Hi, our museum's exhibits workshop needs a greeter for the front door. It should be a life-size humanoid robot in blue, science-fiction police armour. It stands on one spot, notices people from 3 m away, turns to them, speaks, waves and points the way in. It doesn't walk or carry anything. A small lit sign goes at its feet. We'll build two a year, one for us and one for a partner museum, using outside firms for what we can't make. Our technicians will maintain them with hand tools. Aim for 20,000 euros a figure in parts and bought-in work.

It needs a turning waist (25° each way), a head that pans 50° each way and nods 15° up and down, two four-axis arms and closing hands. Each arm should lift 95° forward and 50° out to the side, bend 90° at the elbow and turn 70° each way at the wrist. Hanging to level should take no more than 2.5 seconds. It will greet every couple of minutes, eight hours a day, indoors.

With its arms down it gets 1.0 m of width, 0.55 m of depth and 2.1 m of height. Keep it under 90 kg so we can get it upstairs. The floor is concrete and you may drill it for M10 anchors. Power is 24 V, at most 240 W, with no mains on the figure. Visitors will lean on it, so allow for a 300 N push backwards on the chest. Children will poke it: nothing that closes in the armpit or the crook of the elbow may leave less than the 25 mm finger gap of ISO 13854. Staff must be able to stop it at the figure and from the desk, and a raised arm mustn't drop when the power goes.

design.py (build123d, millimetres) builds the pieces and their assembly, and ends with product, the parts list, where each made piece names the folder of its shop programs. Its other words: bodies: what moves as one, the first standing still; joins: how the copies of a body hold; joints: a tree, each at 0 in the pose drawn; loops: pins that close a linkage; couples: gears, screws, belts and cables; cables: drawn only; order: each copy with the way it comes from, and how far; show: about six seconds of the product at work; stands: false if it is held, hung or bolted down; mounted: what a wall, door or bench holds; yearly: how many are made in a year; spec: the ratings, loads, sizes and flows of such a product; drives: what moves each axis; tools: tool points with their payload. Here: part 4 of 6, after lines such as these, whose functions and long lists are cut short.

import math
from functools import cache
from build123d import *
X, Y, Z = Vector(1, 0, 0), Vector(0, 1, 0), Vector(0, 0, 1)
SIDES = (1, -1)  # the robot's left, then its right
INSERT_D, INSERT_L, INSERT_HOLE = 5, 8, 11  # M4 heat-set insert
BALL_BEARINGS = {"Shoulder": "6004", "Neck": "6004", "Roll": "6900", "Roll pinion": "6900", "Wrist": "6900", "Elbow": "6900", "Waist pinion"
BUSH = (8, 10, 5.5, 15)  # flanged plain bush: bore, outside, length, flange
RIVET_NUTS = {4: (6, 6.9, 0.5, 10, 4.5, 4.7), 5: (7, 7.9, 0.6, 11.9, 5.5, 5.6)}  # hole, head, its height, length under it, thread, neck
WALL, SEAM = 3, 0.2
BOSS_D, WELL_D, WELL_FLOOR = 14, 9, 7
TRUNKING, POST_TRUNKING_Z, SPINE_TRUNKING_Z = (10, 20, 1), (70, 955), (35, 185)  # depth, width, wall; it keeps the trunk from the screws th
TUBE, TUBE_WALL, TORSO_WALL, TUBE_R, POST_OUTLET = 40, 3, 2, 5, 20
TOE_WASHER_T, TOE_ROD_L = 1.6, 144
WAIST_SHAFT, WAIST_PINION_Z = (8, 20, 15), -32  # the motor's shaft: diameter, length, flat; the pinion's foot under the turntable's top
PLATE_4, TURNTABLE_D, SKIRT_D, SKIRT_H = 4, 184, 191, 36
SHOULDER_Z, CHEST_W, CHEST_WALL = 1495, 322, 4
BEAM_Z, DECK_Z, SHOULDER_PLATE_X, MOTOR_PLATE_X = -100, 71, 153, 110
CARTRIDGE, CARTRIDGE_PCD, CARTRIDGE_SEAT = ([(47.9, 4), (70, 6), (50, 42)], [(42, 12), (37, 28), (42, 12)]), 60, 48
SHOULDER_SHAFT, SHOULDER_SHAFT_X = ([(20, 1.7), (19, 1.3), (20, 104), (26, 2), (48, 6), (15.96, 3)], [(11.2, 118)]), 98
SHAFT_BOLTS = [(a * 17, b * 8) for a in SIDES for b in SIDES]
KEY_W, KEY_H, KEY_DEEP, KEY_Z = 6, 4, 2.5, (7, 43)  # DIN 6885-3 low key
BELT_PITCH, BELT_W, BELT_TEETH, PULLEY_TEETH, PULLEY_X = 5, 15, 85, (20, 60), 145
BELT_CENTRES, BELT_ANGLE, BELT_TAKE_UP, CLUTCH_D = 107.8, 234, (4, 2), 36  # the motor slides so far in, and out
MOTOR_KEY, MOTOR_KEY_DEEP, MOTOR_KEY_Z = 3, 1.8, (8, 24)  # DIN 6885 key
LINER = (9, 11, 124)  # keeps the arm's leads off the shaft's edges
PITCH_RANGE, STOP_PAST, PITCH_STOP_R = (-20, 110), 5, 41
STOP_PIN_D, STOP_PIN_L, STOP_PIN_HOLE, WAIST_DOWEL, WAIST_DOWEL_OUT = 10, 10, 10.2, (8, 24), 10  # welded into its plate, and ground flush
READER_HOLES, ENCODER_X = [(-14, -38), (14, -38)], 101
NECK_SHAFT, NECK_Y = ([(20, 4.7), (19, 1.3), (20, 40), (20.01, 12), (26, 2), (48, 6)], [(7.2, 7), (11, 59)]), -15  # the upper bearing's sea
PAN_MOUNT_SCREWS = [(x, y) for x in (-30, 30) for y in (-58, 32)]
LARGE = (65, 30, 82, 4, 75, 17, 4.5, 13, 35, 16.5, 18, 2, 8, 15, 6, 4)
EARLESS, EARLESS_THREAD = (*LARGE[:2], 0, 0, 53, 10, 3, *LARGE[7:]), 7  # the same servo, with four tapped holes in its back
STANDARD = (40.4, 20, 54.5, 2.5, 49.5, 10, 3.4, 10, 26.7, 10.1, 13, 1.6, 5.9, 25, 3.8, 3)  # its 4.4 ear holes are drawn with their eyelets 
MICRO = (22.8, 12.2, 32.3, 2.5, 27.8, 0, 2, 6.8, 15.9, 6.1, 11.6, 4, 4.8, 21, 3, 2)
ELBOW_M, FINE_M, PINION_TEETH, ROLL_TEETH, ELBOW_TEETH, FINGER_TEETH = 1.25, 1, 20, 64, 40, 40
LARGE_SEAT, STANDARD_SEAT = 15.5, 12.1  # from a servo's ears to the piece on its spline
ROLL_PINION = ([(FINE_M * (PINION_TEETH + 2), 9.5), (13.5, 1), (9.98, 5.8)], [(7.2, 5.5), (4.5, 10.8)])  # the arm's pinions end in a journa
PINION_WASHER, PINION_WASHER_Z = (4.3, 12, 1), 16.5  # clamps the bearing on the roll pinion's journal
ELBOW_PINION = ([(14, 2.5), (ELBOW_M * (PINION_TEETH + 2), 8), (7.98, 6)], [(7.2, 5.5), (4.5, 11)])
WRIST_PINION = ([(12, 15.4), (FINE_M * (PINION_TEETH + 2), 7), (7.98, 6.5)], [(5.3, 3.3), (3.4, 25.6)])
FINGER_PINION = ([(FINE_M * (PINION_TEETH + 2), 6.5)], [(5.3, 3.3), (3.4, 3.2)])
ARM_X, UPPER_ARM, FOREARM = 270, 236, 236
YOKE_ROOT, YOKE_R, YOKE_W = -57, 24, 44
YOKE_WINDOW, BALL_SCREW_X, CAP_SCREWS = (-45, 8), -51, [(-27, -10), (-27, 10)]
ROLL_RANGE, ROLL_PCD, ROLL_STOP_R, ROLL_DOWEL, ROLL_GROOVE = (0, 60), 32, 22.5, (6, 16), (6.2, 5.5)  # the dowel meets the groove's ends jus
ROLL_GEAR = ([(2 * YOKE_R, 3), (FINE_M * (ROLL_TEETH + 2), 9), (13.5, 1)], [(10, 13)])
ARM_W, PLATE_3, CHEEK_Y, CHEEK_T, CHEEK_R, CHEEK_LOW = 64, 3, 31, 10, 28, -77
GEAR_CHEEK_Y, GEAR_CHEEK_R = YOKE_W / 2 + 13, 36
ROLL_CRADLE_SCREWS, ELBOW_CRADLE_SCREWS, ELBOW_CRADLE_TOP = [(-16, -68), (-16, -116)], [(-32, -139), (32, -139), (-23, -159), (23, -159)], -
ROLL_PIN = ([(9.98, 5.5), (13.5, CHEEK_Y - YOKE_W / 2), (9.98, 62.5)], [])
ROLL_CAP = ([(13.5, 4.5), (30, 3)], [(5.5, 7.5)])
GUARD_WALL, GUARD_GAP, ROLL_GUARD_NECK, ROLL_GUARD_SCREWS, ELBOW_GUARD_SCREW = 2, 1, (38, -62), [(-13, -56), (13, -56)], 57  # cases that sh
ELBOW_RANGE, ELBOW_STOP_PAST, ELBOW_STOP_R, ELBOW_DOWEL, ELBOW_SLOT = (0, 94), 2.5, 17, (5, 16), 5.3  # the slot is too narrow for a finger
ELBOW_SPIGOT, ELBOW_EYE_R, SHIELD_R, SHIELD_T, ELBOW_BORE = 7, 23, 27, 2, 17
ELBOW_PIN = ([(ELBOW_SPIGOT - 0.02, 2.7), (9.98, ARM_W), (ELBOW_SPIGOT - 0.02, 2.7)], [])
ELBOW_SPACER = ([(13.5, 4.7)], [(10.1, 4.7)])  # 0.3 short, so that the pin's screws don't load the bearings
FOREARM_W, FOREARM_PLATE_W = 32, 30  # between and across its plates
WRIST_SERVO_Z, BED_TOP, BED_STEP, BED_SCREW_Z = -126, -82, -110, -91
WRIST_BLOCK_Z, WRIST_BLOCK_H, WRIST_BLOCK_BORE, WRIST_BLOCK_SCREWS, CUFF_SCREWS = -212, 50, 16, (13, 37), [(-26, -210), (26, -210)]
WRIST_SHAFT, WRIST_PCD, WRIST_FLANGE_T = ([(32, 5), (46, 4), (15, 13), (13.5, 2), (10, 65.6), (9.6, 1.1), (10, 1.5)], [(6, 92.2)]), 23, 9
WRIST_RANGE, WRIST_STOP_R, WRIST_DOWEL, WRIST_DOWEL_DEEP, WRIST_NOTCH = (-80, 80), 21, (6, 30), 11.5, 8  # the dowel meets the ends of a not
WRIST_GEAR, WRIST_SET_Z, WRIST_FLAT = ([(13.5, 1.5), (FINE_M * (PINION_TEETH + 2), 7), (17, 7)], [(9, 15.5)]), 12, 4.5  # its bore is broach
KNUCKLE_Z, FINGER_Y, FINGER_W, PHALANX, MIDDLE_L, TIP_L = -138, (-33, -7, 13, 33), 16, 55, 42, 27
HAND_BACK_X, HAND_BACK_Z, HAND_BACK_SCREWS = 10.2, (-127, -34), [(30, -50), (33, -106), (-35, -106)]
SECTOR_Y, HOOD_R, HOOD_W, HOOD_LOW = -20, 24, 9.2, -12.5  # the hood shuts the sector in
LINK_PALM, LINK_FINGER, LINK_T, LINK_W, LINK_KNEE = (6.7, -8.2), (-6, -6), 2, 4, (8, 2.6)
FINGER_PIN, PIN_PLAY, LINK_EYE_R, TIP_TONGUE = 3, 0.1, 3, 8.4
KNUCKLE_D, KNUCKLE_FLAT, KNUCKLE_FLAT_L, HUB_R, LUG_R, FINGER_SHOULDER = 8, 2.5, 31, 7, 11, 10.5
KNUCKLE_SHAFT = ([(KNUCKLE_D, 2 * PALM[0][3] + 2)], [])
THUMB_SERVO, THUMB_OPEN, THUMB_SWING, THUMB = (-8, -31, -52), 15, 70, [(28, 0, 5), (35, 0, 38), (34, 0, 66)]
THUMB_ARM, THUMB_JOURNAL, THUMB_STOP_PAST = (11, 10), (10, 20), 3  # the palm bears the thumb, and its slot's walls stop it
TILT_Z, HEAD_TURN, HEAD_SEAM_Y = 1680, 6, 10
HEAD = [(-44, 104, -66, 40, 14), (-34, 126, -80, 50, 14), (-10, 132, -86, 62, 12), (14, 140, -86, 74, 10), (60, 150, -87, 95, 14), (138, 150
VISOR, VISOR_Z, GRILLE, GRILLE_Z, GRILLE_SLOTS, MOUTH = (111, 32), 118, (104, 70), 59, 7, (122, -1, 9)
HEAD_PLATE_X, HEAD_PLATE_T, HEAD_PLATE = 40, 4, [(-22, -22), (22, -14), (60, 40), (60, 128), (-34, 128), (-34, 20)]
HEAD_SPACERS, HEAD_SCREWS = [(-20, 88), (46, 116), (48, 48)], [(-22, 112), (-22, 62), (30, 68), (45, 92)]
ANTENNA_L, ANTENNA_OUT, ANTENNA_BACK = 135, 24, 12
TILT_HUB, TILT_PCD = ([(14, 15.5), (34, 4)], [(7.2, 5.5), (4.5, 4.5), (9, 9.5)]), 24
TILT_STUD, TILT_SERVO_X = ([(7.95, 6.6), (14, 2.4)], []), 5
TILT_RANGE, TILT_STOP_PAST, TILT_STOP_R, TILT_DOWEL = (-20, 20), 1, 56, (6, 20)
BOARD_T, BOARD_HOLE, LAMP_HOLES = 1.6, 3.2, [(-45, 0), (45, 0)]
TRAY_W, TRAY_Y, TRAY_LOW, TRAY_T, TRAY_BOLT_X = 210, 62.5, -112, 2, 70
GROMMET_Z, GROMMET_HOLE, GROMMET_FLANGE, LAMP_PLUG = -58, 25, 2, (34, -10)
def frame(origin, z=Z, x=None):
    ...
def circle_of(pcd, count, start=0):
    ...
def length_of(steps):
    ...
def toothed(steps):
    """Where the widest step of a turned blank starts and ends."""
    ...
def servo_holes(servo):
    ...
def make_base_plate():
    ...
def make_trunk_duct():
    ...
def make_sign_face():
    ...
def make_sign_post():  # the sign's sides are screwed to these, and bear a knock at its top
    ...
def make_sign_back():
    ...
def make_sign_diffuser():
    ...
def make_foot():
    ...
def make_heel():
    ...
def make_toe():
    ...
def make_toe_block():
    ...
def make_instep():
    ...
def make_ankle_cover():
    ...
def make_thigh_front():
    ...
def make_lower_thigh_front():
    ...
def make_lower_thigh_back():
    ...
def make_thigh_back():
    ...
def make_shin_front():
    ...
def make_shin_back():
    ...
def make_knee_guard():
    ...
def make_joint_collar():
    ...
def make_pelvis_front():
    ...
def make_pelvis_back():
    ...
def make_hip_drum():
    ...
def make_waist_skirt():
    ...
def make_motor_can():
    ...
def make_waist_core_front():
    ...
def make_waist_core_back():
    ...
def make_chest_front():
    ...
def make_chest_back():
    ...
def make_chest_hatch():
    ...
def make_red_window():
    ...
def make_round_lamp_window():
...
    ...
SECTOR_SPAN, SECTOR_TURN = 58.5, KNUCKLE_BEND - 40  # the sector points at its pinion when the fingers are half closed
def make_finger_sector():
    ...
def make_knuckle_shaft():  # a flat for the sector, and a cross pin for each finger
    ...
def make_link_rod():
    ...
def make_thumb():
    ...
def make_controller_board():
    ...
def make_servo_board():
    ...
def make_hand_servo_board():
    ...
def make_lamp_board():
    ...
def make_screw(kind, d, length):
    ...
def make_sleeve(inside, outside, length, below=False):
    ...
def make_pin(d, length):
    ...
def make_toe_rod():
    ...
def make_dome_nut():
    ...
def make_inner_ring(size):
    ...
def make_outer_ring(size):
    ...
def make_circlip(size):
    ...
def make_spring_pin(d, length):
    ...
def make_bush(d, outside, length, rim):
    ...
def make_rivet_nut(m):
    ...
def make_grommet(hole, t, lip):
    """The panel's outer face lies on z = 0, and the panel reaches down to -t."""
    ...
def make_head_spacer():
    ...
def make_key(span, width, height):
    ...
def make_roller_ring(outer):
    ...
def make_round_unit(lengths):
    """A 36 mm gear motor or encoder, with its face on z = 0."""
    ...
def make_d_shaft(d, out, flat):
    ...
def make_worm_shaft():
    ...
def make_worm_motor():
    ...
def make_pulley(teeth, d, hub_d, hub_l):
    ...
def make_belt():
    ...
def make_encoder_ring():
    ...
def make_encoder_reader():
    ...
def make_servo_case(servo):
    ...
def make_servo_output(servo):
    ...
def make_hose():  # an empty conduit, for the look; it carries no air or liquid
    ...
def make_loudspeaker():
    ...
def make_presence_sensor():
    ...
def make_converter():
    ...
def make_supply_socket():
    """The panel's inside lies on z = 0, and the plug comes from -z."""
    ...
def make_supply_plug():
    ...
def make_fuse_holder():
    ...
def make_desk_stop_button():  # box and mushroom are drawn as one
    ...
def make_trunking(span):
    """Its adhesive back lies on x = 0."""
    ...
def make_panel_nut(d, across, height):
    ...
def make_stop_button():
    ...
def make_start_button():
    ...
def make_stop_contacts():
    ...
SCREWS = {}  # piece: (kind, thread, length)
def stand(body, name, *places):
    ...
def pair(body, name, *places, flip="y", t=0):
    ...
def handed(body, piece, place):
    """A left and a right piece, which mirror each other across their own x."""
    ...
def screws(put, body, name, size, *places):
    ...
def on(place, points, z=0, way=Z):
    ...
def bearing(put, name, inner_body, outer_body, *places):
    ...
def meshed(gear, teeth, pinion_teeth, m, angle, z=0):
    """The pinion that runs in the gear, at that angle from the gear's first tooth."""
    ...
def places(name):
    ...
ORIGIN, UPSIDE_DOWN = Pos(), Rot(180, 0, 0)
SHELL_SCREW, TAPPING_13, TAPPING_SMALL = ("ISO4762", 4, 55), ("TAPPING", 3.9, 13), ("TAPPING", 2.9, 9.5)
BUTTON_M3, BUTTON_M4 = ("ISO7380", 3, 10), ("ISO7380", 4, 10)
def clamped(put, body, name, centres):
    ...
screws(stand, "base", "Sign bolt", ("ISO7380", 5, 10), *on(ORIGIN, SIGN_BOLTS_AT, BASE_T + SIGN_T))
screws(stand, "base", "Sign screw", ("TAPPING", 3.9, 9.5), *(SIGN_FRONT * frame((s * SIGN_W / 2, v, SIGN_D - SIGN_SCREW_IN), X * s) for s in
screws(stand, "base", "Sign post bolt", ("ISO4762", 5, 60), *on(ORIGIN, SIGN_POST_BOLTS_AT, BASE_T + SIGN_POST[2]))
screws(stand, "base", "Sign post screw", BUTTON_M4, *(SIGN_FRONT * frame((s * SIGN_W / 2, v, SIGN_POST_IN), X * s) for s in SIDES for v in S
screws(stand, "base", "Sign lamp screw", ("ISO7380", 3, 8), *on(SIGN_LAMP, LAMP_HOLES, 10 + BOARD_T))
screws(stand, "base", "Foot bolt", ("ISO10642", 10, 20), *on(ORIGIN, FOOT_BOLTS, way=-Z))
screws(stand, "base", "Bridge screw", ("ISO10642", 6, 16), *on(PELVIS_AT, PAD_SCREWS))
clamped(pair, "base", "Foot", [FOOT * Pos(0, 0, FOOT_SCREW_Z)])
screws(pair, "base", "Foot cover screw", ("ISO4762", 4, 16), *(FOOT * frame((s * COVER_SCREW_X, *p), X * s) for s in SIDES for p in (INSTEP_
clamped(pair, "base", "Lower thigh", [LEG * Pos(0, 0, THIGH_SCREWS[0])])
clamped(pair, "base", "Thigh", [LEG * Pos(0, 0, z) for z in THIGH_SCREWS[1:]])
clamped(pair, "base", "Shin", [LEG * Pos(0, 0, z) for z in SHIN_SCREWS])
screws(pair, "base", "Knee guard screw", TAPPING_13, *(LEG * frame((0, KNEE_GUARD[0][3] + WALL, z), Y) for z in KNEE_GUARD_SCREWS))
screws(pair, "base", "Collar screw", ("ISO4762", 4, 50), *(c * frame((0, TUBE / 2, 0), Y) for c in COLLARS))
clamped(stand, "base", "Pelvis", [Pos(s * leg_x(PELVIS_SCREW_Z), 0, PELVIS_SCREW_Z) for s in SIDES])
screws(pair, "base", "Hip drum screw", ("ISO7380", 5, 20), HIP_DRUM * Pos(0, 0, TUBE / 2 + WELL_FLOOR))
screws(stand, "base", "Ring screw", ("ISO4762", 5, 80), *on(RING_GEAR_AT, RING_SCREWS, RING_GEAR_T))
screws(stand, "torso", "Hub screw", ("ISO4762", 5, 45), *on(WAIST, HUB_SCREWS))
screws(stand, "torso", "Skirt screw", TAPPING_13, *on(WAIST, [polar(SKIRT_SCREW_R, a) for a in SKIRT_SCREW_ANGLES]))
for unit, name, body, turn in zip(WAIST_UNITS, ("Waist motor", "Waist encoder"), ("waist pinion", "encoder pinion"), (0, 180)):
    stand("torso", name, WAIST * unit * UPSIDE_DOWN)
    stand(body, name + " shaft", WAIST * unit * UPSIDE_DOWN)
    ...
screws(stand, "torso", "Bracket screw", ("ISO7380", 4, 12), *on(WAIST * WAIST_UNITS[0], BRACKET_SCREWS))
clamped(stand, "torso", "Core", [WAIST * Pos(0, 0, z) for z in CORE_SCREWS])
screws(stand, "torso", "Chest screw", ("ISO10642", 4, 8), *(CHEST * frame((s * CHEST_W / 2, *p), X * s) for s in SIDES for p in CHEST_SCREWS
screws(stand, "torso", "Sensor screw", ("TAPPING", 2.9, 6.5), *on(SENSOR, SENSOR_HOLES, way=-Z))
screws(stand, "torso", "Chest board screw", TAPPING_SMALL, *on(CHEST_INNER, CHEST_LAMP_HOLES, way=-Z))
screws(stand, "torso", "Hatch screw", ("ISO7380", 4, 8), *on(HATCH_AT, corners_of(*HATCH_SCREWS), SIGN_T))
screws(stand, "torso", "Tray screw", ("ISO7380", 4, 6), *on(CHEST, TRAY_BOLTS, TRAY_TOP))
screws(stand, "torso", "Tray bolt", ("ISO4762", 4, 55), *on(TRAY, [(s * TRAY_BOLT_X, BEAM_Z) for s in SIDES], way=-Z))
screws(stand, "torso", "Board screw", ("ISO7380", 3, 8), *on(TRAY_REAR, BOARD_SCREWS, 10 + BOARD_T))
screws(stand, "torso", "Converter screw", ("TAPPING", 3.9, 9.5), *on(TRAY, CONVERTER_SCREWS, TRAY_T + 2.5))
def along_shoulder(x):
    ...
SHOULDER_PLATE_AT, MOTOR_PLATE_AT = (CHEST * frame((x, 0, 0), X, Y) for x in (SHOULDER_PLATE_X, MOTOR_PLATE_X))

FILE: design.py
WORM_AT, SHAFT_AT = MOTOR_PLATE_AT * Pos(*MOTOR_AXIS), along_shoulder(SHOULDER_SHAFT_X)
MOTOR_PULLEY = WORM_AT * Rot(0, 0, BELT_ANGLE + BELT_TEETH % 2 * 180 / PULLEY_TEETH[0])
pair("torso", "Shoulder plate", SHOULDER_PLATE_AT, flip="z", t=PLATE_4)
pair("torso", "Motor plate", MOTOR_PLATE_AT, flip="z", t=PLATE_4)
pair("torso", "Bearing cartridge", along_shoulder(SHOULDER_PLATE_X))
screws(pair, "torso", "Cartridge screw", ("ISO4762", 4, 10), *on(SHOULDER_PLATE_AT, circle_of(CARTRIDGE_PCD, 4), 10))
bearing(pair, "Shoulder bearing", "shoulder", "torso", along_shoulder(SHOULDER_PLATE_X), along_shoulder(SHOULDER_PLATE_X + 40))
pair("shoulder", "Shoulder shaft", SHAFT_AT)
pair("shoulder", "Shaft liner", SHAFT_AT * Pos(0, 0, (length_of(SHOULDER_SHAFT) - LINER[2]) / 2))
pair("shoulder", "Shoulder spacer", along_shoulder(PULLEY_X))
pair("shoulder", "Shoulder key", SHAFT_AT * frame((10 - KEY_DEEP, 0, sum(KEY_Z) / 2), X, Z))
pair("shoulder", "Shoulder pulley", along_shoulder(PULLEY_X - 30))
screws(pair, "shoulder", "Pitch stop screw", ("ISO4762", 5, 8), along_shoulder(PULLEY_X) * Pos(PITCH_STOP_R, 0, 0))
pair("torso", "Stop pin", *on(SHOULDER_PLATE_AT, PITCH_STOPS, PLATE_4, -Z))
pair("shoulder", "Encoder ring", along_shoulder(ENCODER_X))
pair("shoulder", "Shoulder circlip", along_shoulder(ENCODER_X - 1.2))
pair("torso", "Encoder reader", MOTOR_PLATE_AT * Pos(0, 0, -10), flip="x")
screws(pair, "torso", "Reader screw", ("ISO4762", 3, 16), *on(MOTOR_PLATE_AT, READER_HOLES, -10, -Z))
pair("torso", "Pitch motor", WORM_AT * Rot(0, 0, -90))
pair("pitch pulley", "Pitch motor shaft", MOTOR_PULLEY)
pair("pitch pulley", "Motor key", MOTOR_PULLEY * frame((5 - MOTOR_KEY_DEEP, 0, sum(MOTOR_KEY_Z) / 2), X, Z))
pair("pitch pulley", "Motor pulley", MOTOR_PULLEY * Pos(0, 0, PULLEY_X - 28 - MOTOR_PLATE_X))
screws(pair, "pitch pulley", "Pulley set screw", ("ISO4026", 4, 10), MOTOR_PULLEY * frame((15 + MOTOR_KEY - MOTOR_KEY_DEEP, 0, PULLEY_X - 24 - MOTOR_PLATE_X), X))
screws(pair, "torso", "Pitch motor screw", ("ISO7380", 5, 12), *on(MOTOR_PLATE_AT, WORM_SCREWS, PLATE_4))
pair("torso", "Pitch belt", MOTOR_PLATE_AT * Pos(0, 0, PULLEY_X - 10 - MOTOR_PLATE_X) * Rot(0, 0, BELT_ANGLE))

# Shoulder roll and upper arm
ARM = Pos(ARM_X, 0, SHOULDER_Z)
ROLL_GEAR_AT = ARM * frame((0, YOKE_W / 2, 0), Y, (math.sin(math.radians(ROLL_MIDDLE)), 0, -math.cos(math.radians(ROLL_MIDDLE))))
ROLL_PINION_AT = meshed(ROLL_GEAR_AT, ROLL_TEETH, PINION_TEETH, FINE_M, ROLL_MIDDLE, LARGE_SEAT - EARLESS[7])
ROLL_SEATS = [ARM * frame((0, y, 0), Y * s) for y, s in ((-CHEEK_Y, -1), (GEAR_CHEEK_Y, 1))]  # front, rear
GEAR_CHEEK = ARM * frame((0, GEAR_CHEEK_Y + CHEEK_T, 0), -Y, X)
ARM_SIDES = [ARM * frame((x, 0, 0), X, Y) for x in (ARM_W / 2, -ARM_W / 2 - PLATE_3)]
pair("shoulder", "Shoulder yoke", ARM * frame((0, YOKE_W / 2, 0), -Y, X), flip="z", t=YOKE_W)
screws(pair, "shoulder", "Yoke screw", ("ISO10642", 4, 12), *on(SHAFT_AT, SHAFT_BOLTS, SHOULDER_FLANGE_Z, -Z))
pair("shoulder", "Shoulder ball", ARM)
screws(pair, "shoulder", "Shoulder cover screw", BUTTON_M4, *(ARM * frame((BALL_SCREW_X, 0, s * (YOKE_R + 4)), Z * s) for s in SIDES))
pair("shoulder", "Shoulder cap", ARM)
screws(pair, "shoulder", "Shoulder cap screw", BUTTON_M4, *on(ARM, CAP_SCREWS, YOKE_R + 4))
pair("shoulder", "Roll gear", ROLL_GEAR_AT)
screws(pair, "shoulder", "Roll gear screw", ("ISO10642", 5, 25), *on(ROLL_GEAR_AT, ROLL_GEAR_SCREWS, toothed(ROLL_GEAR)[1]))
pair("shoulder", "Roll pin", ARM * frame((0, -CHEEK_Y - ROLL_PIN[0][0][1], 0), Y))
bearing(pair, "Roll bearing", "shoulder", "upper arm", *ROLL_SEATS)
pair("shoulder", "Roll cap", *(seat * Pos(0, 0, 6) for seat in ROLL_SEATS))
screws(pair, "shoulder", "Roll cap screw", ("ISO7380", 5, 16), *(seat * Pos(0, 0, 6 + length_of(ROLL_CAP)) for seat in ROLL_SEATS))
handed("upper arm", "arm cheek", ARM * frame((0, -CHEEK_Y - CHEEK_T, 0), Y, -X))
handed("upper arm", "gear cheek", GEAR_CHEEK)
pair("upper arm", "Roll stop dowel", GEAR_CHEEK * Pos(0, ROLL_STOP_R, 0))
bearing(pair, "Roll pinion bearing", "roll pinion", "upper arm", ARM * frame((0, GEAR_CHEEK_Y, -ROLL_CENTRES), Y))
pair("upper arm", "Roll guard", ARM * frame((0, ROLL_GUARD_Y, 0), Y, -X), flip="x")
screws(pair, "upper arm", "Roll guard screw", ("TAPPING", 3.9, 19), *on(GEAR_CHEEK, ROLL_GUARD_SCREWS, way=-Z))
pair("upper arm", "Arm plate", *ARM_SIDES, flip="z", t=PLATE_3)
for name, points in (("Cheek screw", FRONT_CHEEK_SCREWS), ("Gear cheek screw", REAR_CHEEK_SCREWS)):
    screws(pair, "upper arm", name, BUTTON_M4, *on(ARM_SIDES[0], points, PLATE_3), *on(ARM_SIDES[1], points, way=-Z))
CRADLE_SCREWS = ROLL_CRADLE_SCREWS + ELBOW_CRADLE_SCREWS
screws(pair, "upper arm", "Cradle screw", TAPPING_13, *on(ARM_SIDES[0], CRADLE_SCREWS, PLATE_3), *on(ARM_SIDES[1], CRADLE_SCREWS, way=-Z))
pair("upper arm", "Roll cradle", ARM, flip="x")
pair("upper arm", "Elbow cradle", ARM)


def servo(put, name, body, output_body, size, place, output):
    put(body, name + " servo", place)
    put(output_body, name + " servo output", output)
    if size is EARLESS:
        screws(put, body, name + " servo screw", ("ISO7380", 3, 8), *on(place, servo_holes(size), -size[8] - ROLL_SERVO_FLOOR, -Z))
    elif size is not MICRO and name not in ("Finger", "Pan"):
        screws(put, body, name + " servo screw", TAPPING_13 if size is LARGE else TAPPING_SMALL, *on(place, servo_holes(size), size[3]))


def pinion(name, steps, screw, place, head_z=None):
    """The pinion on a servo's spline, and its centre screw; gives the place of the servo's output."""
    body = name.lower() + " pinion"
    pair(body, name + " pinion", place)
    screws(pair, body, name + " pinion screw", ("ISO7380", *screw), place * Pos(0, 0, head_z or length_of(steps)))
    return place * Pos(0, 0, -(LARGE_SEAT if screw[0] == LARGE[15] else STANDARD_SEAT))


servo(pair, "Roll", "upper arm", "roll pinion", EARLESS, ARM * ROLL_SERVO, pinion("Roll", ROLL_PINION, (4, 16), ROLL_PINION_AT, PINION_WASHER_Z + PINION_WASHER[2]))
pair("roll pinion", "Roll pinion washer", ROLL_PINION_AT * Pos(0, 0, PINION_WASHER_Z))

# Elbow and forearm
ELBOW = ARM * Pos(0, 0, -UPPER_ARM)
ELBOW_ENDS = [ELBOW * frame((0, 0, 0), X * s, -Z) for s in SIDES]
FOREARM_SIDES = [ELBOW * frame((x, 0, 0), X, Y) for x in (FOREARM_W / 2, -ELBOW_SEAT)]
ELBOW_PINION_AT = meshed(ELBOW_ENDS[0], ELBOW_TEETH, PINION_TEETH, ELBOW_M, 180, ELBOW_SEAT)
servo(pair, "Elbow", "upper arm", "elbow pinion", LARGE, ARM * ELBOW_SERVO, pinion("Elbow", ELBOW_PINION, (4, 16), ELBOW_PINION_AT))
pair("upper arm", "Elbow pinion bush", *on(ARM_SIDES[0], [ELBOW_BUSH], way=-Z))
pair("upper arm", "Elbow guard", ELBOW_ENDS[0] * Pos(0, 0, ARM_W / 2))
screws(pair, "upper arm", "Elbow guard screw", TAPPING_13, *on(ARM_SIDES[0], [ELBOW_GUARD_HOLE], PLATE_3))
pair("upper arm", "Elbow pin", ELBOW_ENDS[0] * Pos(0, 0, -length_of(ELBOW_PIN) / 2))
pair("upper arm", "Elbow spacer", *(end * Pos(0, 0, ARM_W / 2 - length_of(ELBOW_SPACER)) for end in ELBOW_ENDS))
screws(pair, "upper arm", "Elbow pin screw", ("ISO7380", 5, 10), *(end * Pos(0, 0, ARM_W / 2 + PLATE_3) for end in ELBOW_ENDS))
bearing(pair, "Elbow bearing", "upper arm", "forearm", *(end * Pos(0, 0, ELBOW_SEAT + SHIELD_T) for end in ELBOW_ENDS))
pair("forearm", "Elbow shield", ELBOW_ENDS[0] * Pos(0, 0, ELBOW_SEAT))
pair("forearm", "Elbow gear", ELBOW_ENDS[0] * Pos(0, 0, ELBOW_SEAT + SHIELD_T))
pair("forearm", "Elbow stop dowel", ELBOW_ENDS[0] * Pos(ELBOW_STOP_R, 0, ELBOW_SEAT))
pair("forearm", "Elbow disc", ELBOW_ENDS[1] * Pos(0, 0, ELBOW_SEAT))
screws(pair, "forearm", "Elbow gear screw", ("ISO7380", 3, 12), *(p for end in ELBOW_ENDS for p in on(end, ELBOW_SCREWS, FOREARM_W / 2, -Z)))
pair("forearm", "Forearm plate", *FOREARM_SIDES, flip="z", t=PLATE_3)
pair("forearm", "Wrist servo bed", ELBOW, flip="x")
screws(pair, "forearm", "Bed screw", TAPPING_SMALL, *on(FOREARM_SIDES[0], BED_SCREWS, PLATE_3), *on(FOREARM_SIDES[1], BED_SCREWS, way=-Z))
pair("forearm", "Wrist block", ELBOW * Pos(0, 0, WRIST_BLOCK_Z), flip="x")
pair("forearm", "Wrist pinion bush", ELBOW * Pos(0, WRIST_CENTRES, WRIST_BLOCK_Z + WRIST_BLOCK_H))
pair("forearm", "Wrist stop dowel", ELBOW * frame((0, WRIST_STOP_R, WRIST_BLOCK_Z + WRIST_DOWEL_DEEP), -Z))
screws(pair, "forearm", "Wrist block screw", BUTTON_M4, *on(FOREARM_SIDES[0], BLOCK_SCREWS, PLATE_3), *on(FOREARM_SIDES[1], BLOCK_SCREWS, way=-Z))
pair("forearm", "Forearm front", ELBOW, flip="x")
pair("forearm", "Forearm back", ELBOW, flip="x")
clamped(pair, "forearm", "Forearm", [ELBOW * Pos(0, 0, BED_SCREW_Z)])
pair("forearm", "Cuff insert", *(ELBOW * frame((x, -SEAM, z), Y) for x, z in CUFF_SCREWS))
screws(pair, "forearm", "Cuff screw", ("ISO4762", 4, 25), *(ELBOW * frame((x, 10 + WELL_FLOOR, z), Y) for x, z in CUFF_SCREWS))

# Wrist and hand
HAND = ELBOW * Pos(0, 0, -FOREARM)
WRIST_GEAR_AT = ELBOW * frame((0, 0, WRIST_BLOCK_Z + WRIST_BLOCK_H), Z, -Y)
WRIST_PINION_AT = meshed(WRIST_GEAR_AT, PINION_TEETH, PINION_TEETH, FINE_M, 180, WRIST_SERVO_Z - STANDARD_SEAT - WRIST_BLOCK_Z - WRIST_BLOCK_H) * UPSIDE_DOWN
servo(pair, "Wrist", "forearm", "wrist pinion", STANDARD, ELBOW * WRIST_SERVO, pinion("Wrist", WRIST_PINION, (3, 30), WRIST_PINION_AT))
bearing(pair, "Wrist bearing", "hand", "forearm", *(ELBOW * Pos(0, 0, WRIST_BLOCK_Z + z) for z in (0, WRIST_BLOCK_H - 6)))
pair("hand", "Wrist shaft", HAND * Rot(0, 0, -90))
pair("hand", "Wrist gear", WRIST_GEAR_AT)
screws(pair, "hand", "Wrist set screw", ("ISO4026", 3, 4), WRIST_GEAR_AT * frame((WRIST_FLAT + 4, 0, WRIST_SET_Z), X))
pair("hand", "Wrist circlip", WRIST_GEAR_AT * Pos(0, 0, length_of(WRIST_GEAR) + 0.1) * Rot(0, 0, 90))
screws(pair, "hand", "Palm screw", ("TAPPING", 2.9, 19), *on(HAND, circle_of(WRIST_PCD, 4, 45), WRIST_FLANGE_T))
handed("hand", "palm", HAND)
handed("hand", "hand back", HAND)
screws(pair, "hand", "Hand back screw", TAPPING_SMALL, *(HAND * frame((HAND_BACK_X + 3, *p), X) for p in HAND_BACK_SCREWS))
KNUCKLE = HAND * PROXIMAL_AT
FINGER_SECTOR = HAND * Pos(0, SECTOR_Y, KNUCKLE_Z) * Rot(0, SECTOR_TURN, 0) * frame((0, 0, 0), Y, Z)
FINGER_PINION_AT = meshed(FINGER_SECTOR, FINGER_TEETH, PINION_TEETH, FINE_M, -SECTOR_TURN, FINGER_PINION_Y) * UPSIDE_DOWN
servo(pair, "Finger", "hand", "finger pinion", STANDARD, HAND * FINGER_SERVO, pinion("Finger", FINGER_PINION, (3, 8), FINGER_PINION_AT))
pair("fingers", "Finger sector", FINGER_SECTOR * Pos(0, 0, -PLATE_4 / 2), flip="z", t=PLATE_4)
pair("fingers", "Knuckle shaft", KNUCKLE * frame((0, -length_of(KNUCKLE_SHAFT) / 2, 0), Y, Z))
pair("hand", "Knuckle bush", *(HAND * frame((0, s * PALM_HALF, KNUCKLE_Z), Y * s) for s in SIDES))
pair("hand", "Link rod", HAND * frame(LINK_FROM - Y * PALM_HALF, Y))
FINGERS = dict(zip(("index", "middle", "ring", "little"), FINGER_Y))
for finger, y in FINGERS.items():
    pair("fingers", "Finger root", KNUCKLE * Pos(0, y, 0))
    pair("fingers", "Knuckle pin", KNUCKLE * frame((-HUB_R, y, 0), X, Y))
    pair("fingers", "Finger pin", KNUCKLE * frame((0, y - FINGER_W / 2, -PHALANX), Y))
    pair(finger + " finger", "Finger tip", HAND * DISTAL_AT * Pos(0, y, 0))
    pair(finger + " finger", "Link pin", HAND * frame(LINK_TO + Y * (y - 4), Y))
    pair(finger + " link", "Finger link", HAND * frame(LINK_FROM + Y * (y + LINK_T / 2), -Y, LINK_TO - LINK_FROM), flip="z", t=LINK_T)
THUMB_AT = HAND * THUMB_SERVO_AT * Rot(0, 0, THUMB_OPEN)
servo(pair, "Thumb", "hand", "thumb", MICRO, HAND * THUMB_SERVO_AT, THUMB_AT)
pair("thumb", "Thumb", THUMB_AT * Pos(0, 0, THUMB_Z))
screws(pair, "thumb", "Thumb screw", ("ISO4762", 2, 10), THUMB_AT * Pos(0, 0, THUMB_Z + THUMB_ARM[1]))

# Neck and head
DECK_AT = Pos(0, NECK_Y, SHOULDER_Z + DECK_Z)
NECK = Pos(0, NECK_Y, TILT_Z) * Rot(0, 0, HEAD_TURN)
NECK_SHAFT_AT = NECK * Pos(0, 0, NECK_FLANGE_Z - length_of(NECK_SHAFT))
HEAD_SIDES = [NECK * frame((x, 0, 0), X, Y) for x in (HEAD_PLATE_X, -HEAD_PLATE_X - HEAD_PLATE_T)]
TILT_HUB_AT = NECK * TILT_SERVO * Pos(0, 0, LARGE_SEAT)
VISOR_LAMP, SPEAKER = NECK * frame((0, VISOR_LAMP_Y + BOARD_T, VISOR_Z), -Y, X), NECK * frame((0, SPEAKER_Y, GRILLE_Z), Y, X)
stand("torso", "Bearing cartridge", DECK_AT * Rot(0, 0, 45))
screws(stand, "torso", "Neck cartridge screw", ("ISO4762", 4, 10), *on(DECK_AT, circle_of(CARTRIDGE_PCD, 4, 45), 10))
bearing(stand, "Neck bearing", "neck", "torso", DECK_AT, DECK_AT * Pos(0, 0, 40))
stand("neck", "Neck shaft", NECK_SHAFT_AT)
stand("neck", "Neck circlip", DECK_AT * Pos(0, 0, -1.2))
stand("torso", "Pan servo mount", DECK_AT)
screws(stand, "torso", "Pan mount screw", TAPPING_13, *on(DECK_AT, PAN_MOUNT_SCREWS, PLATE_4))
servo(stand, "Pan", "torso", "neck", LARGE, DECK_AT * PAN_SERVO, DECK_AT * Pos(PAN_SERVO.position) * Rot(0, 0, HEAD_TURN))
screws(stand, "torso", "Pan servo screw", TAPPING_13, *on(DECK_AT * PAN_SERVO, servo_holes(LARGE), way=-Z))
stand("neck", "Neck cradle", NECK)
screws(stand, "neck", "Neck cradle screw", ("ISO4762", 4, 12), *on(NECK, SHAFT_BOLTS, NECK_FLANGE_Z + 6))
servo(stand, "Tilt", "neck", "head", LARGE, NECK * TILT_SERVO, NECK * TILT_SERVO)
stand("neck", "Tilt bush", NECK * frame((CRADLE_WALL_X, 0, 0), -X))
stand("neck", "Tilt stop dowel", NECK * frame((CRADLE_WALL_X + TILT_DOWEL_DEEP, 0, TILT_STOP_R), -X))
stand("head", "Tilt hub", TILT_HUB_AT)
screws(stand, "head", "Tilt hub screw", BUTTON_M4, TILT_HUB_AT * Pos(0, 0, 10))
stand("head", "Tilt stud", NECK * frame((length_of(TILT_STUD) - HEAD_PLATE_X, 0, 0), -X))
stand("head", "Head plate", *HEAD_SIDES)
stand("head", "Head spacer", *on(HEAD_SIDES[1], HEAD_SPACERS, HEAD_PLATE_T))
screws(stand, "head", "Head plate screw", BUTTON_M4, *on(HEAD_SIDES[0], HEAD_SPACERS, HEAD_PLATE_T), *on(HEAD_SIDES[1], HEAD_SPACERS + [(0, 0)], way=-Z))
screws(stand, "head", "Hub flange screw", ("ISO7380", 3, 8), *on(HEAD_SIDES[0], circle_of(TILT_PCD, 4, 45), HEAD_PLATE_T))
stand("head", "Face shell", NECK)
stand("head", "Skull", NECK)
screws(stand, "head", "Head shell screw", ("ISO7380", 4, 8), *(NECK * frame((s * (HEAD_PLATE_X + HEAD_PLATE_T + 4), *p), X * s) for s in SIDES for p in HEAD_SCREWS[:-1]))
ANTENNA = NECK * Pos(0, *HEAD_SCREWS[-1])
stand("head", "Antenna", *(ANTENNA * Rot(-ANTENNA_BACK, 0, 0) * Rot(0, 0, a) * Pos(HEAD[4][1] / 2, 0, 0) for a in (0, 180)))
screws(stand, "head", "Antenna screw", ("ISO4762", 4, 40), *(ANTENNA * frame((s * (HEAD[4][1] / 2 + 4), 0, 0), X * s) for s in SIDES))
stand("head", "Visor lens", NECK * frame((0, FACE_Y, VISOR_Z), -Y, X))
stand("head", "Mouth grille", NECK * frame((0, FACE_Y + 2, GRILLE_Z), -Y, X))
stand("head", "Lamp board", VISOR_LAMP)
screws(stand, "head", "Visor lamp screw", TAPPING_SMALL, *on(VISOR_LAMP, LAMP_HOLES, way=-Z))
stand("head", "Loudspeaker", SPEAKER)
screws(stand, "head", "Speaker screw", TAPPING_SMALL, *on(SPEAKER, SPEAKER_HOLES, 1.5))

if __name__ == "__main__":
    assembly = Compound(children=[
        *[at * make_base_plate() for at in places("Base plate")],  # Base plate
        *[at * make_trunk_duct() for at in places("Trunk duct")],  # Trunk duct
        *[at * make_sign_face() for at in places("Sign face")],  # Sign face
        *[at * make_sign_back() for at in places("Sign back")],  # Sign back
        *[at * make_sign_diffuser() for at in places("Sign diffuser")],  # Sign diffuser
        *[at * make_screw(*SCREWS["Sign bolt"]) for at in places("Sign bolt")],  # Sign bolt
        *[at * make_screw(*SCREWS["Sign screw"]) for at in places("Sign screw")],  # Sign screw
        *[at * make_sign_post() for at in places("Sign post")],  # Sign post
        *[at * make_screw(*SCREWS["Sign post bolt"]) for at in places("Sign post bolt")],  # Sign post bolt
        *[at * make_screw(*SCREWS["Sign post screw"]) for at in places("Sign post screw")],  # Sign post screw
        *[at * make_sleeve(3, 4.2, 10) for at in places("Sign standoff")],  # Sign standoff
        *[at * make_lamp_board() for at in places("Lamp board")],  # Lamp board
        *[at * make_screw(*SCREWS["Sign lamp screw"]) for at in places("Sign lamp screw")],  # Sign lamp screw
        *[at * make_supply_socket() for at in places("Supply socket")],  # Supply socket
        *[at * make_panel_nut(20, 23, 2) for at in places("Socket nut")],  # Socket nut
        *[at * make_supply_plug() for at in places("Supply plug")],  # Supply plug
        *[at * make_fuse_holder() for at in places("Main fuse holder")],  # Main fuse holder
        *[at * make_desk_stop_button() for at in places("Desk stop button")],  # Desk stop button
        *[at * make_stop_button() for at in places("Stop button")],  # Stop button
        *[at * make_panel_nut(22, 26, 6) for at in places("Stop button nut")],  # Stop button nut
        *[at * make_stop_contacts() for at in places("Stop button contacts")],  # Stop button contacts

        *[at * make_start_button() for at in places("Start button")],  # Start button
        *[at * make_panel_nut(16, 19, 3) for at in places("Start button nut")],  # Start button nut
        *[at * make_foot_flange() for at in places("Foot flange")],  # Foot flange
        *[at * make_leg_post() for at in places("Leg post")],  # Leg post
        *[at * make_hip_pad() for at in places("Hip pad")],  # Hip pad
        *[at * make_screw(*SCREWS["Foot bolt"]) for at in places("Foot bolt")],  # Foot bolt
        *[at * make_pelvis_bridge() for at in places("Pelvis bridge")],  # Pelvis bridge
        *[at * make_screw(*SCREWS["Bridge screw"]) for at in places("Bridge screw")],  # Bridge screw
        *[at * make_foot() for at in places("Foot")],  # Foot
        *[at * make_heel() for at in places("Heel")],  # Heel
        *[at * make_instep() for at in places("Instep")],  # Instep
        *[at * make_ankle_cover() for at in places("Ankle cover")],  # Ankle cover
        *[at * make_screw(*SCREWS["Foot screw"]) for at in places("Foot screw")],  # Foot screw
        *[at * make_sleeve(4, INSERT_D, INSERT_L, True) for at in places("Foot insert")],  # Foot insert
        *[at * make_sleeve(4, INSERT_D, INSERT_L, True) for at in places("Foot cover insert")],  # Foot cover insert
        *[at * make_screw(*SCREWS["Foot cover screw"]) for at in places("Foot cover screw")],  # Foot cover screw
        *[at * make_toe() for at in places("Toe")],  # Toe
        *[at * make_toe_block() for at in places("Toe block")],  # Toe block
        *[at * make_toe_rod() for at in places("Toe rod")],  # Toe rod
        *[at * make_sleeve(8.4, 16, TOE_WASHER_T) for at in places("Toe washer")],  # Toe washer
        *[at * make_dome_nut() for at in places("Toe nut")],  # Toe nut
        *[at * make_thigh_front() for at in places("Thigh front")],  # Thigh front
        *[at * make_thigh_back() for at in places("Thigh back")],  # Thigh back
        *[at * make_lower_thigh_front() for at in places("Lower thigh front")],  # Lower thigh front
        *[at * make_lower_thigh_back() for at in places("Lower thigh back")],  # Lower thigh back
        *[at * make_shin_front() for at in places("Shin front")],  # Shin front
        *[at * make_shin_back() for at in places("Shin back")],  # Shin back
        *[at * make_knee_guard() for at in places("Knee guard")],  # Knee guard
        *[at * make_screw(*SCREWS["Lower thigh screw"]) for at in places("Lower thigh screw")],  # Lower thigh screw
        *[at * make_sleeve(4, INSERT_D, INSERT_L, True) for at in places("Lower thigh insert")],  # Lower thigh insert
        *[at * make_screw(*SCREWS["Thigh screw"]) for at in places("Thigh screw")],  # Thigh screw
        *[at * make_sleeve(4, INSERT_D, INSERT_L, True) for at in places("Thigh insert")],  # Thigh insert
        *[at * make_screw(*SCREWS["Shin screw"]) for at in places("Shin screw")],  # Shin screw
        *[at * make_sleeve(4, INSERT_D, INSERT_L, True) for at in places("Shin insert")],  # Shin insert
        *[at * make_screw(*SCREWS["Knee guard screw"]) for at in places("Knee guard screw")],  # Knee guard screw
        *[at * make_joint_collar() for at in places("Joint collar")],  # Joint collar
        *[at * make_sleeve(4, INSERT_D, INSERT_L, True) for at in places("Collar insert")],  # Collar insert
        *[at * make_screw(*SCREWS["Collar screw"]) for at in places("Collar screw")],  # Collar screw
        *[at * make_pelvis_front() for at in places("Pelvis front")],  # Pelvis front
        *[at * make_pelvis_back() for at in places("Pelvis back")],  # Pelvis back
        *[at * make_screw(*SCREWS["Pelvis screw"]) for at in places("Pelvis screw")],  # Pelvis screw
        *[at * make_sleeve(4, INSERT_D, INSERT_L, True) for at in places("Pelvis insert")],  # Pelvis insert
        *[at * make_hip_drum() for at in places("Hip drum")],  # Hip drum
        *[at * make_rivet_nut(5) for at in places("Post rivet nut")],  # Post rivet nut
        *[at * make_screw(*SCREWS["Hip drum screw"]) for at in places("Hip drum screw")],  # Hip drum screw
        *[at * make_grommet(POST_OUTLET, TUBE_WALL, 2.5) for at in places("Post grommet")],  # Post grommet
        *[at * make_trunking(POST_TRUNKING_Z) for at in places("Post trunking")],  # Post trunking
        *[at * make_bearing_riser() for at in places("Bearing riser")],  # Bearing riser
        *[at * make_roller_ring(False) for at in places("Waist bearing inner ring")],  # Waist bearing inner ring
        *[at * make_roller_ring(True) for at in places("Waist bearing outer ring")],  # Waist bearing outer ring
        *[at * make_ring_gear() for at in places("Ring gear")],  # Ring gear
        *[at * make_screw(*SCREWS["Ring screw"]) for at in places("Ring screw")],  # Ring screw
        *[at * make_pin(*WAIST_DOWEL) for at in places("Waist stop dowel")],  # Waist stop dowel
        *[at * make_waist_hub() for at in places("Waist hub")],  # Waist hub
        *[at * make_turntable() for at in places("Turntable")],  # Turntable
        *[at * make_screw(*SCREWS["Hub screw"]) for at in places("Hub screw")],  # Hub screw
        *[at * make_stop_pin() for at in places("Stop pin")],  # Stop pin
        *[at * make_waist_skirt() for at in places("Waist skirt")],  # Waist skirt
        *[at * make_screw(*SCREWS["Skirt screw"]) for at in places("Skirt screw")],  # Skirt screw
        *[at * make_round_unit((39.5, 57)) for at in places("Waist motor")],  # Waist motor
        *[at * make_d_shaft(*WAIST_SHAFT) for at in places("Waist motor shaft")],  # Waist motor shaft
        *[at * make_waist_pinion() for at in places("Waist pinion")],  # Waist pinion
        *[at * make_screw(*SCREWS["Pinion set screw"]) for at in places("Pinion set screw")],  # Pinion set screw
        *[at * make_pinion_bracket() for at in places("Pinion bracket")],  # Pinion bracket
        *[at * make_inner_ring(BALL_BEARINGS["Waist pinion"]) for at in places("Waist pinion bearing inner ring")],  # Waist pinion bearing inner ring
        *[at * make_outer_ring(BALL_BEARINGS["Waist pinion"]) for at in places("Waist pinion bearing outer ring")],  # Waist pinion bearing outer ring
        *[at * make_screw(*SCREWS["Bracket screw"]) for at in places("Bracket screw")],  # Bracket screw
        *[at * make_screw(*SCREWS["Waist unit screw"]) for at in places("Waist unit screw")],  # Waist unit screw
        *[at * make_motor_can() for at in places("Motor can")],  # Motor can
        *[at * make_screw(*SCREWS["Can screw"]) for at in places("Can screw")],  # Can screw
        *[at * make_round_unit((12, 26)) for at in places("Waist encoder")],  # Waist encoder
        *[at * make_d_shaft(*WAIST_SHAFT) for at in places("Waist encoder shaft")],  # Waist encoder shaft
        *[at * make_spine() for at in places("Spine")],  # Spine
        *[at * make_trunking(SPINE_TRUNKING_Z) for at in places("Spine trunking")],  # Spine trunking
        *[at * make_waist_core_front() for at in places("Waist core front")],  # Waist core front
        *[at * make_waist_core_back() for at in places("Waist core back")],  # Waist core back
        *[at * make_screw(*SCREWS["Core screw"]) for at in places("Core screw")],  # Core screw
        *[at * make_sleeve(4, INSERT_D, INSERT_L, True) for at in places("Core insert")],  # Core insert
        *[at * make_hose() for at in places("Waist hose")],  # Waist hose
        *[at * make_shoulder_beam() for at in places("Shoulder beam")],  # Shoulder beam
        *[at * make_neck_deck() for at in places("Neck deck")],  # Neck deck
        *[at * make_chest_front() for at in places("Chest front")],  # Chest front
        *[at * make_chest_back() for at in places("Chest back")],  # Chest back
        *[at * make_screw(*SCREWS["Chest screw"]) for at in places("Chest screw")],  # Chest screw
        *[at * make_red_window() for at in places("Red window")],  # Red window
        *[at * make_round_lamp_window() for at in places("Round lamp window")],  # Round lamp window
        *[at * make_sensor_window() for at in places("Sensor window")],  # Sensor window
        *[at * make_presence_sensor() for at in places("Presence sensor")],  # Presence sensor
        *[at * make_screw(*SCREWS["Sensor screw"]) for at in places("Sensor screw")],  # Sensor screw
        *[at * make_screw(*SCREWS["Chest board screw"]) for at in places("Chest board screw")],  # Chest board screw
        *[at * make_chest_hatch() for at in places("Chest hatch")],  # Chest hatch
        *[at * make_sleeve(4, INSERT_D, INSERT_L, True) for at in places("Hatch insert")],  # Hatch insert
        *[at * make_screw(*SCREWS["Hatch screw"]) for at in places("Hatch screw")],  # Hatch screw
        *[at * make_electronics_tray() for at in places("Electronics tray")],  # Electronics tray
        *[at * make_grommet(GROMMET_HOLE, TRAY_T, 3) for at in places("Tray grommet")],  # Tray grommet
        *[at * make_screw(*SCREWS["Tray screw"]) for at in places("Tray screw")],  # Tray screw
        *[at * make_sleeve(4.3, 8, TRAY_Y - TRAY_T - TUBE / 2 - RIVET_NUTS[4][2]) for at in places("Tray spacer")],  # Tray spacer
        *[at * make_rivet_nut(4) for at in places("Beam rivet nut")],  # Beam rivet nut
        *[at * make_grommet(GROMMET_HOLE, TORSO_WALL, 3) for at in places("Beam grommet")],  # Beam grommet
        *[at * make_screw(*SCREWS["Tray bolt"]) for at in places("Tray bolt")],  # Tray bolt
        *[at * make_sleeve(3, 4.2, 10) for at in places("Board standoff")],  # Board standoff
        *[at * make_controller_board() for at in places("Controller board")],  # Controller board
        *[at * make_servo_board() for at in places("Servo board")],  # Servo board
        *[at * make_hand_servo_board() for at in places("Hand servo board")],  # Hand servo board
        *[at * make_screw(*SCREWS["Board screw"]) for at in places("Board screw")],  # Board screw
        *[at * make_converter() for at in places("Converter 6 V")],  # Converter 6 V
        *[at * make_screw(*SCREWS["Converter screw"]) for at in places("Converter screw")],  # Converter screw
        *[at * make_shoulder_plate() for at in places("Shoulder plate")],  # Shoulder plate
        *[at * make_motor_plate() for at in places("Motor plate")],  # Motor plate
        *[at * make_bearing_cartridge() for at in places("Bearing cartridge")],  # Bearing cartridge
        *[at * make_screw(*SCREWS["Cartridge screw"]) for at in places("Cartridge screw")],  # Cartridge screw
        *[at * make_inner_ring(BALL_BEARINGS["Shoulder"]) for at in places("Shoulder bearing inner ring")],  # Shoulder bearing inner ring
        *[at * make_outer_ring(BALL_BEARINGS["Shoulder"]) for at in places("Shoulder bearing outer ring")],  # Shoulder bearing outer ring
        *[at * make_shoulder_shaft() for at in places("Shoulder shaft")],  # Shoulder shaft
        *[at * make_shoulder_spacer() for at in places("Shoulder spacer")],  # Shoulder spacer
        *[at * make_key(KEY_Z, KEY_W, KEY_H) for at in places("Shoulder key")],  # Shoulder key
        *[at * make_sleeve(*LINER) for at in places("Shaft liner")],  # Shaft liner
        *[at * make_pulley(PULLEY_TEETH[1], 20, 40, 10) for at in places("Shoulder pulley")],  # Shoulder pulley
        *[at * make_screw(*SCREWS["Pitch stop screw"]) for at in places("Pitch stop screw")],  # Pitch stop screw
        *[at * make_encoder_ring() for at in places("Encoder ring")],  # Encoder ring
        *[at * make_circlip(20) for at in places("Shoulder circlip")],  # Shoulder circlip
        *[at * make_encoder_reader() for at in places("Encoder reader")],  # Encoder reader
        *[at * make_screw(*SCREWS["Reader screw"]) for at in places("Reader screw")],  # Reader screw
        *[at * make_worm_motor() for at in places("Pitch motor")],  # Pitch motor
        *[at * make_worm_shaft() for at in places("Pitch motor shaft")],  # Pitch motor shaft
        *[at * make_key(MOTOR_KEY_Z, MOTOR_KEY, MOTOR_KEY) for at in places("Motor key")],  # Motor key
        *[at * make_pulley(PULLEY_TEETH[0], 10, CLUTCH_D, 8) for at in places("Motor pulley")],  # Motor pulley
        *[at * make_screw(*SCREWS["Pulley set screw"]) for at in places("Pulley set screw")],  # Pulley set screw
        *[at * make_screw(*SCREWS["Pitch motor screw"]) for at in places("Pitch motor screw")],  # Pitch motor screw
        *[at * make_belt() for at in places("Pitch belt")],  # Pitch belt
        *[at * make_shoulder_yoke() for at in places("Shoulder yoke")],  # Shoulder yoke
        *[at * make_screw(*SCREWS["Yoke screw"]) for at in places("Yoke screw")],  # Yoke screw
        *[at * make_shoulder_ball() for at in places("Shoulder ball")],  # Shoulder ball
        *[at * make_screw(*SCREWS["Shoulder cover screw"]) for at in places("Shoulder cover screw")],  # Shoulder cover screw
        *[at * make_shoulder_cap() for at in places("Shoulder cap")],  # Shoulder cap
        *[at * make_screw(*SCREWS["Shoulder cap screw"]) for at in places("Shoulder cap screw")],  # Shoulder cap screw
        *[at * make_roll_gear() for at in places("Roll gear")],  # Roll gear
        *[at * make_screw(*SCREWS["Roll gear screw"]) for at in places("Roll gear screw")],  # Roll gear screw
        *[at * make_roll_pin() for at in places("Roll pin")],  # Roll pin
        *[at * make_inner_ring(BALL_BEARINGS["Roll"]) for at in places("Roll bearing inner ring")],  # Roll bearing inner ring
        *[at * make_outer_ring(BALL_BEARINGS["Roll"]) for at in places("Roll bearing outer ring")],  # Roll bearing outer ring
        *[at * make_roll_cap() for at in places("Roll cap")],  # Roll cap
        *[at * make_screw(*SCREWS["Roll cap screw"]) for at in places("Roll cap screw")],  # Roll cap screw
        *[at * make_left_arm_cheek() for at in places("Left arm cheek")],  # Left arm cheek
        *[at * make_right_arm_cheek() for at in places("Right arm cheek")],  # Right arm cheek
        *[at * make_left_gear_cheek() for at in places("Left gear cheek")],  # Left gear cheek
        *[at * make_right_gear_cheek() for at in places("Right gear cheek")],  # Right gear cheek
        *[at * make_pin(*ROLL_DOWEL) for at in places("Roll stop dowel")],  # Roll stop dowel
        *[at * make_inner_ring(BALL_BEARINGS["Roll pinion"]) for at in places("Roll pinion bearing inner ring")],  # Roll pinion bearing inner ring
        *[at * make_outer_ring(BALL_BEARINGS["Roll pinion"]) for at in places("Roll pinion bearing outer ring")],  # Roll pinion bearing outer ring
        *[at * make_roll_guard() for at in places("Roll guard")],  # Roll guard
        *[at * make_screw(*SCREWS["Roll guard screw"]) for at in places("Roll guard screw")],  # Roll guard screw
        *[at * make_arm_plate() for at in places("Arm plate")],  # Arm plate
        *[at * make_screw(*SCREWS["Cheek screw"]) for at in places("Cheek screw")],  # Cheek screw
        *[at * make_screw(*SCREWS["Gear cheek screw"]) for at in places("Gear cheek screw")],  # Gear cheek screw
        *[at * make_screw(*SCREWS["Cradle screw"]) for at in places("Cradle screw")],  # Cradle screw
        *[at * make_roll_cradle() for at in places("Roll cradle")],  # Roll cradle
        *[at * make_elbow_cradle() for at in places("Elbow cradle")],  # Elbow cradle
        *[at * make_roll_pinion() for at in places("Roll pinion")],  # Roll pinion
        *[at * make_sleeve(*PINION_WASHER) for at in places("Roll pinion washer")],  # Roll pinion washer
        *[at * make_screw(*SCREWS["Roll pinion screw"]) for at in places("Roll pinion screw")],  # Roll pinion screw
        *[at * make_servo_case(EARLESS) for at in places("Roll servo")],  # Roll servo
        *[at * make_servo_output(LARGE) for at in places("Roll servo output")],  # Roll servo output
        *[at * make_screw(*SCREWS["Roll servo screw"]) for at in places("Roll servo screw")],  # Roll servo screw
        *[at * make_elbow_pinion() for at in places("Elbow pinion")],  # Elbow pinion
        *[at * make_screw(*SCREWS["Elbow pinion screw"]) for at in places("Elbow pinion screw")],  # Elbow pinion screw
        *[at * make_bush(*BUSH) for at in places("Elbow pinion bush")],  # Elbow pinion bush
        *[at * make_elbow_guard() for at in places("Elbow guard")],  # Elbow guard
        *[at * make_screw(*SCREWS["Elbow guard screw"]) for at in places("Elbow guard screw")],  # Elbow guard screw
        *[at * make_servo_case(LARGE) for at in places("Elbow servo")],  # Elbow servo
        *[at * make_servo_output(LARGE) for at in places("Elbow servo output")],  # Elbow servo output
        *[at * make_screw(*SCREWS["Elbow servo screw"]) for at in places("Elbow servo screw")],  # Elbow servo screw
        *[at * make_elbow_pin() for at in places("Elbow pin")],  # Elbow pin
        *[at * make_elbow_spacer() for at in places("Elbow spacer")],  # Elbow spacer
        *[at * make_screw(*SCREWS["Elbow pin screw"]) for at in places("Elbow pin screw")],  # Elbow pin screw
        *[at * make_inner_ring(BALL_BEARINGS["Elbow"]) for at in places("Elbow bearing inner ring")],  # Elbow bearing inner ring
        *[at * make_outer_ring(BALL_BEARINGS["Elbow"]) for at in places("Elbow bearing outer ring")],  # Elbow bearing outer ring
        *[at * make_elbow_shield() for at in places("Elbow shield")],  # Elbow shield
        *[at * make_elbow_gear() for at in places("Elbow gear")],  # Elbow gear
        *[at * make_pin(*ELBOW_DOWEL) for at in places("Elbow stop dowel")],  # Elbow stop dowel
        *[at * make_elbow_disc() for at in places("Elbow disc")],  # Elbow disc
        *[at * make_screw(*SCREWS["Elbow gear screw"]) for at in places("Elbow gear screw")],  # Elbow gear screw
        *[at * make_forearm_plate() for at in places("Forearm plate")],  # Forearm plate
        *[at * make_wrist_servo_bed() for at in places("Wrist servo bed")],  # Wrist servo bed
        *[at * make_screw(*SCREWS["Bed screw"]) for at in places("Bed screw")],  # Bed screw
        *[at * make_wrist_block() for at in places("Wrist block")],  # Wrist block
        *[at * make_bush(*BUSH) for at in places("Wrist pinion bush")],  # Wrist pinion bush
        *[at * make_pin(*WRIST_DOWEL) for at in places("Wrist stop dowel")],  # Wrist stop dowel
        *[at * make_screw(*SCREWS["Wrist block screw"]) for at in places("Wrist block screw")],  # Wrist block screw
        *[at * make_forearm_front() for at in places("Forearm front")],  # Forearm front
        *[at * make_forearm_back() for at in places("Forearm back")],  # Forearm back
        *[at * make_screw(*SCREWS["Forearm screw"]) for at in places("Forearm screw")],  # Forearm screw
        *[at * make_sleeve(4, INSERT_D, INSERT_L, True) for at in places("Forearm insert")],  # Forearm insert
        *[at * make_sleeve(4, INSERT_D, INSERT_L, True) for at in places("Cuff insert")],  # Cuff insert
        *[at * make_screw(*SCREWS["Cuff screw"]) for at in places("Cuff screw")],  # Cuff screw
        *[at * make_wrist_pinion() for at in places("Wrist pinion")],  # Wrist pinion
        *[at * make_screw(*SCREWS["Wrist pinion screw"]) for at in places("Wrist pinion screw")],  # Wrist pinion screw
        *[at * make_servo_case(STANDARD) for at in places("Wrist servo")],  # Wrist servo
        *[at * make_servo_output(STANDARD) for at in places("Wrist servo output")],  # Wrist servo output
        *[at * make_screw(*SCREWS["Wrist servo screw"]) for at in places("Wrist servo screw")],  # Wrist servo screw
        *[at * make_inner_ring(BALL_BEARINGS["Wrist"]) for at in places("Wrist bearing inner ring")],  # Wrist bearing inner ring
        *[at * make_outer_ring(BALL_BEARINGS["Wrist"]) for at in places("Wrist bearing outer ring")],  # Wrist bearing outer ring
        *[at * make_wrist_shaft() for at in places("Wrist shaft")],  # Wrist shaft
        *[at * make_wrist_gear() for at in places("Wrist gear")],  # Wrist gear
        *[at * make_screw(*SCREWS["Wrist set screw"]) for at in places("Wrist set screw")],  # Wrist set screw
        *[at * make_circlip(10) for at in places("Wrist circlip")],  # Wrist circlip
        *[at * make_screw(*SCREWS["Palm screw"]) for at in places("Palm screw")],  # Palm screw
        *[at * make_left_palm() for at in places("Left palm")],  # Left palm
        *[at * make_left_hand_back() for at in places("Left hand back")],  # Left hand back
        *[at * make_right_palm() for at in places("Right palm")],  # Right palm
        *[at * make_right_hand_back() for at in places("Right hand back")],  # Right hand back
        *[at * make_screw(*SCREWS["Hand back screw"]) for at in places("Hand back screw")],  # Hand back screw
        *[at * make_finger_pinion() for at in places("Finger pinion")],  # Finger pinion
        *[at * make_screw(*SCREWS["Finger pinion screw"]) for at in places("Finger pinion screw")],  # Finger pinion screw
        *[at * make_servo_case(STANDARD) for at in places("Finger servo")],  # Finger servo
        *[at * make_servo_output(STANDARD) for at in places("Finger servo output")],  # Finger servo output
        *[at * make_finger_sector() for at in places("Finger sector")],  # Finger sector
        *[at * make_knuckle_shaft() for at in places("Knuckle shaft")],  # Knuckle shaft
        *[at * make_spring_pin(FINGER_PIN, 2 * HUB_R) for at in places("Knuckle pin")],  # Knuckle pin
        *[at * make_bush(*BUSH) for at in places("Knuckle bush")],  # Knuckle bush
        *[at * make_link_rod() for at in places("Link rod")],  # Link rod
        *[at * make_finger_root() for at in places("Finger root")],  # Finger root
        *[at * make_pin(FINGER_PIN, FINGER_W) for at in places("Finger pin")],  # Finger pin
        *[at * make_finger_tip() for at in places("Finger tip")],  # Finger tip
        *[at * make_pin(FINGER_PIN, 8) for at in places("Link pin")],  # Link pin
        *[at * make_finger_link() for at in places("Finger link")],  # Finger link
        *[at * make_servo_case(MICRO) for at in places("Thumb servo")],  # Thumb servo
        *[at * make_servo_output(MICRO) for at in places("Thumb servo output")],  # Thumb servo output
        *[at * make_thumb() for at in places("Thumb")],  # Thumb
        *[at * make_screw(*SCREWS["Thumb screw"]) for at in places("Thumb screw")],  # Thumb screw
        *[at * make_screw(*SCREWS["Neck cartridge screw"]) for at in places("Neck cartridge screw")],  # Neck cartridge screw
        *[at * make_inner_ring(BALL_BEARINGS["Neck"]) for at in places("Neck bearing inner ring")],  # Neck bearing inner ring
        *[at * make_outer_ring(BALL_BEARINGS["Neck"]) for at in places("Neck bearing outer ring")],  # Neck bearing outer ring
        *[at * make_neck_shaft() for at in places("Neck shaft")],  # Neck shaft
        *[at * make_circlip(20) for at in places("Neck circlip")],  # Neck circlip
        *[at * make_pan_servo_mount() for at in places("Pan servo mount")],  # Pan servo mount
        *[at * make_screw(*SCREWS["Pan mount screw"]) for at in places("Pan mount screw")],  # Pan mount screw
        *[at * make_servo_case(LARGE) for at in places("Pan servo")],  # Pan servo
        *[at * make_servo_output(LARGE) for at in places("Pan servo output")],  # Pan servo output
        *[at * make_screw(*SCREWS["Pan servo screw"]) for at in places("Pan servo screw")],  # Pan servo screw
        *[at * make_neck_cradle() for at in places("Neck cradle")],  # Neck cradle
        *[at * make_screw(*SCREWS["Neck cradle screw"]) for at in places("Neck cradle screw")],  # Neck cradle screw
        *[at * make_servo_case(LARGE) for at in places("Tilt servo")],  # Tilt servo
        *[at * make_servo_output(LARGE) for at in places("Tilt servo output")],  # Tilt servo output
        *[at * make_screw(*SCREWS["Tilt servo screw"]) for at in places("Tilt servo screw")],  # Tilt servo screw
        *[at * make_bush(*BUSH) for at in places("Tilt bush")],  # Tilt bush
        *[at * make_pin(*TILT_DOWEL) for at in places("Tilt stop dowel")],  # Tilt stop dowel
        *[at * make_tilt_hub() for at in places("Tilt hub")],  # Tilt hub
        *[at * make_screw(*SCREWS["Tilt hub screw"]) for at in places("Tilt hub screw")],  # Tilt hub screw
        *[at * make_tilt_stud() for at in places("Tilt stud")],  # Tilt stud
        *[at * make_head_plate() for at in places("Head plate")],  # Head plate
        *[at * make_head_spacer() for at in places("Head spacer")],  # Head spacer
        *[at * make_screw(*SCREWS["Head plate screw"]) for at in places("Head plate screw")],  # Head plate screw
        *[at * make_screw(*SCREWS["Hub flange screw"]) for at in places("Hub flange screw")],  # Hub flange screw
        *[at * make_face_shell() for at in places("Face shell")],  # Face shell
        *[at * make_skull() for at in places("Skull")],  # Skull
        *[at * make_screw(*SCREWS["Head shell screw"]) for at in places("Head shell screw")],  # Head shell screw
        *[at * make_antenna() for at in places("Antenna")],  # Antenna
        *[at * make_screw(*SCREWS["Antenna screw"]) for at in places("Antenna screw")],  # Antenna screw
        *[at * make_visor_lens() for at in places("Visor lens")],  # Visor lens
        *[at * make_mouth_grille() for at in places("Mouth grille")],  # Mouth grille
        *[at * make_screw(*SCREWS["Visor lamp screw"]) for at in places("Visor lamp screw")],  # Visor lamp screw
        *[at * make_loudspeaker() for at in places("Loudspeaker")],  # Loudspeaker
        *[at * make_screw(*SCREWS["Speaker screw"]) for at in places("Speaker screw")],  # Speaker screw
    ])


# ---------------------------------------------------------------- the product
BLUE, DARK, GREY = "#4f66b8 paint", "#24252e paint", "#3d3f52 paint"
STEEL, ALUMINIUM = "mild steel S235", "aluminium 6061-T6"
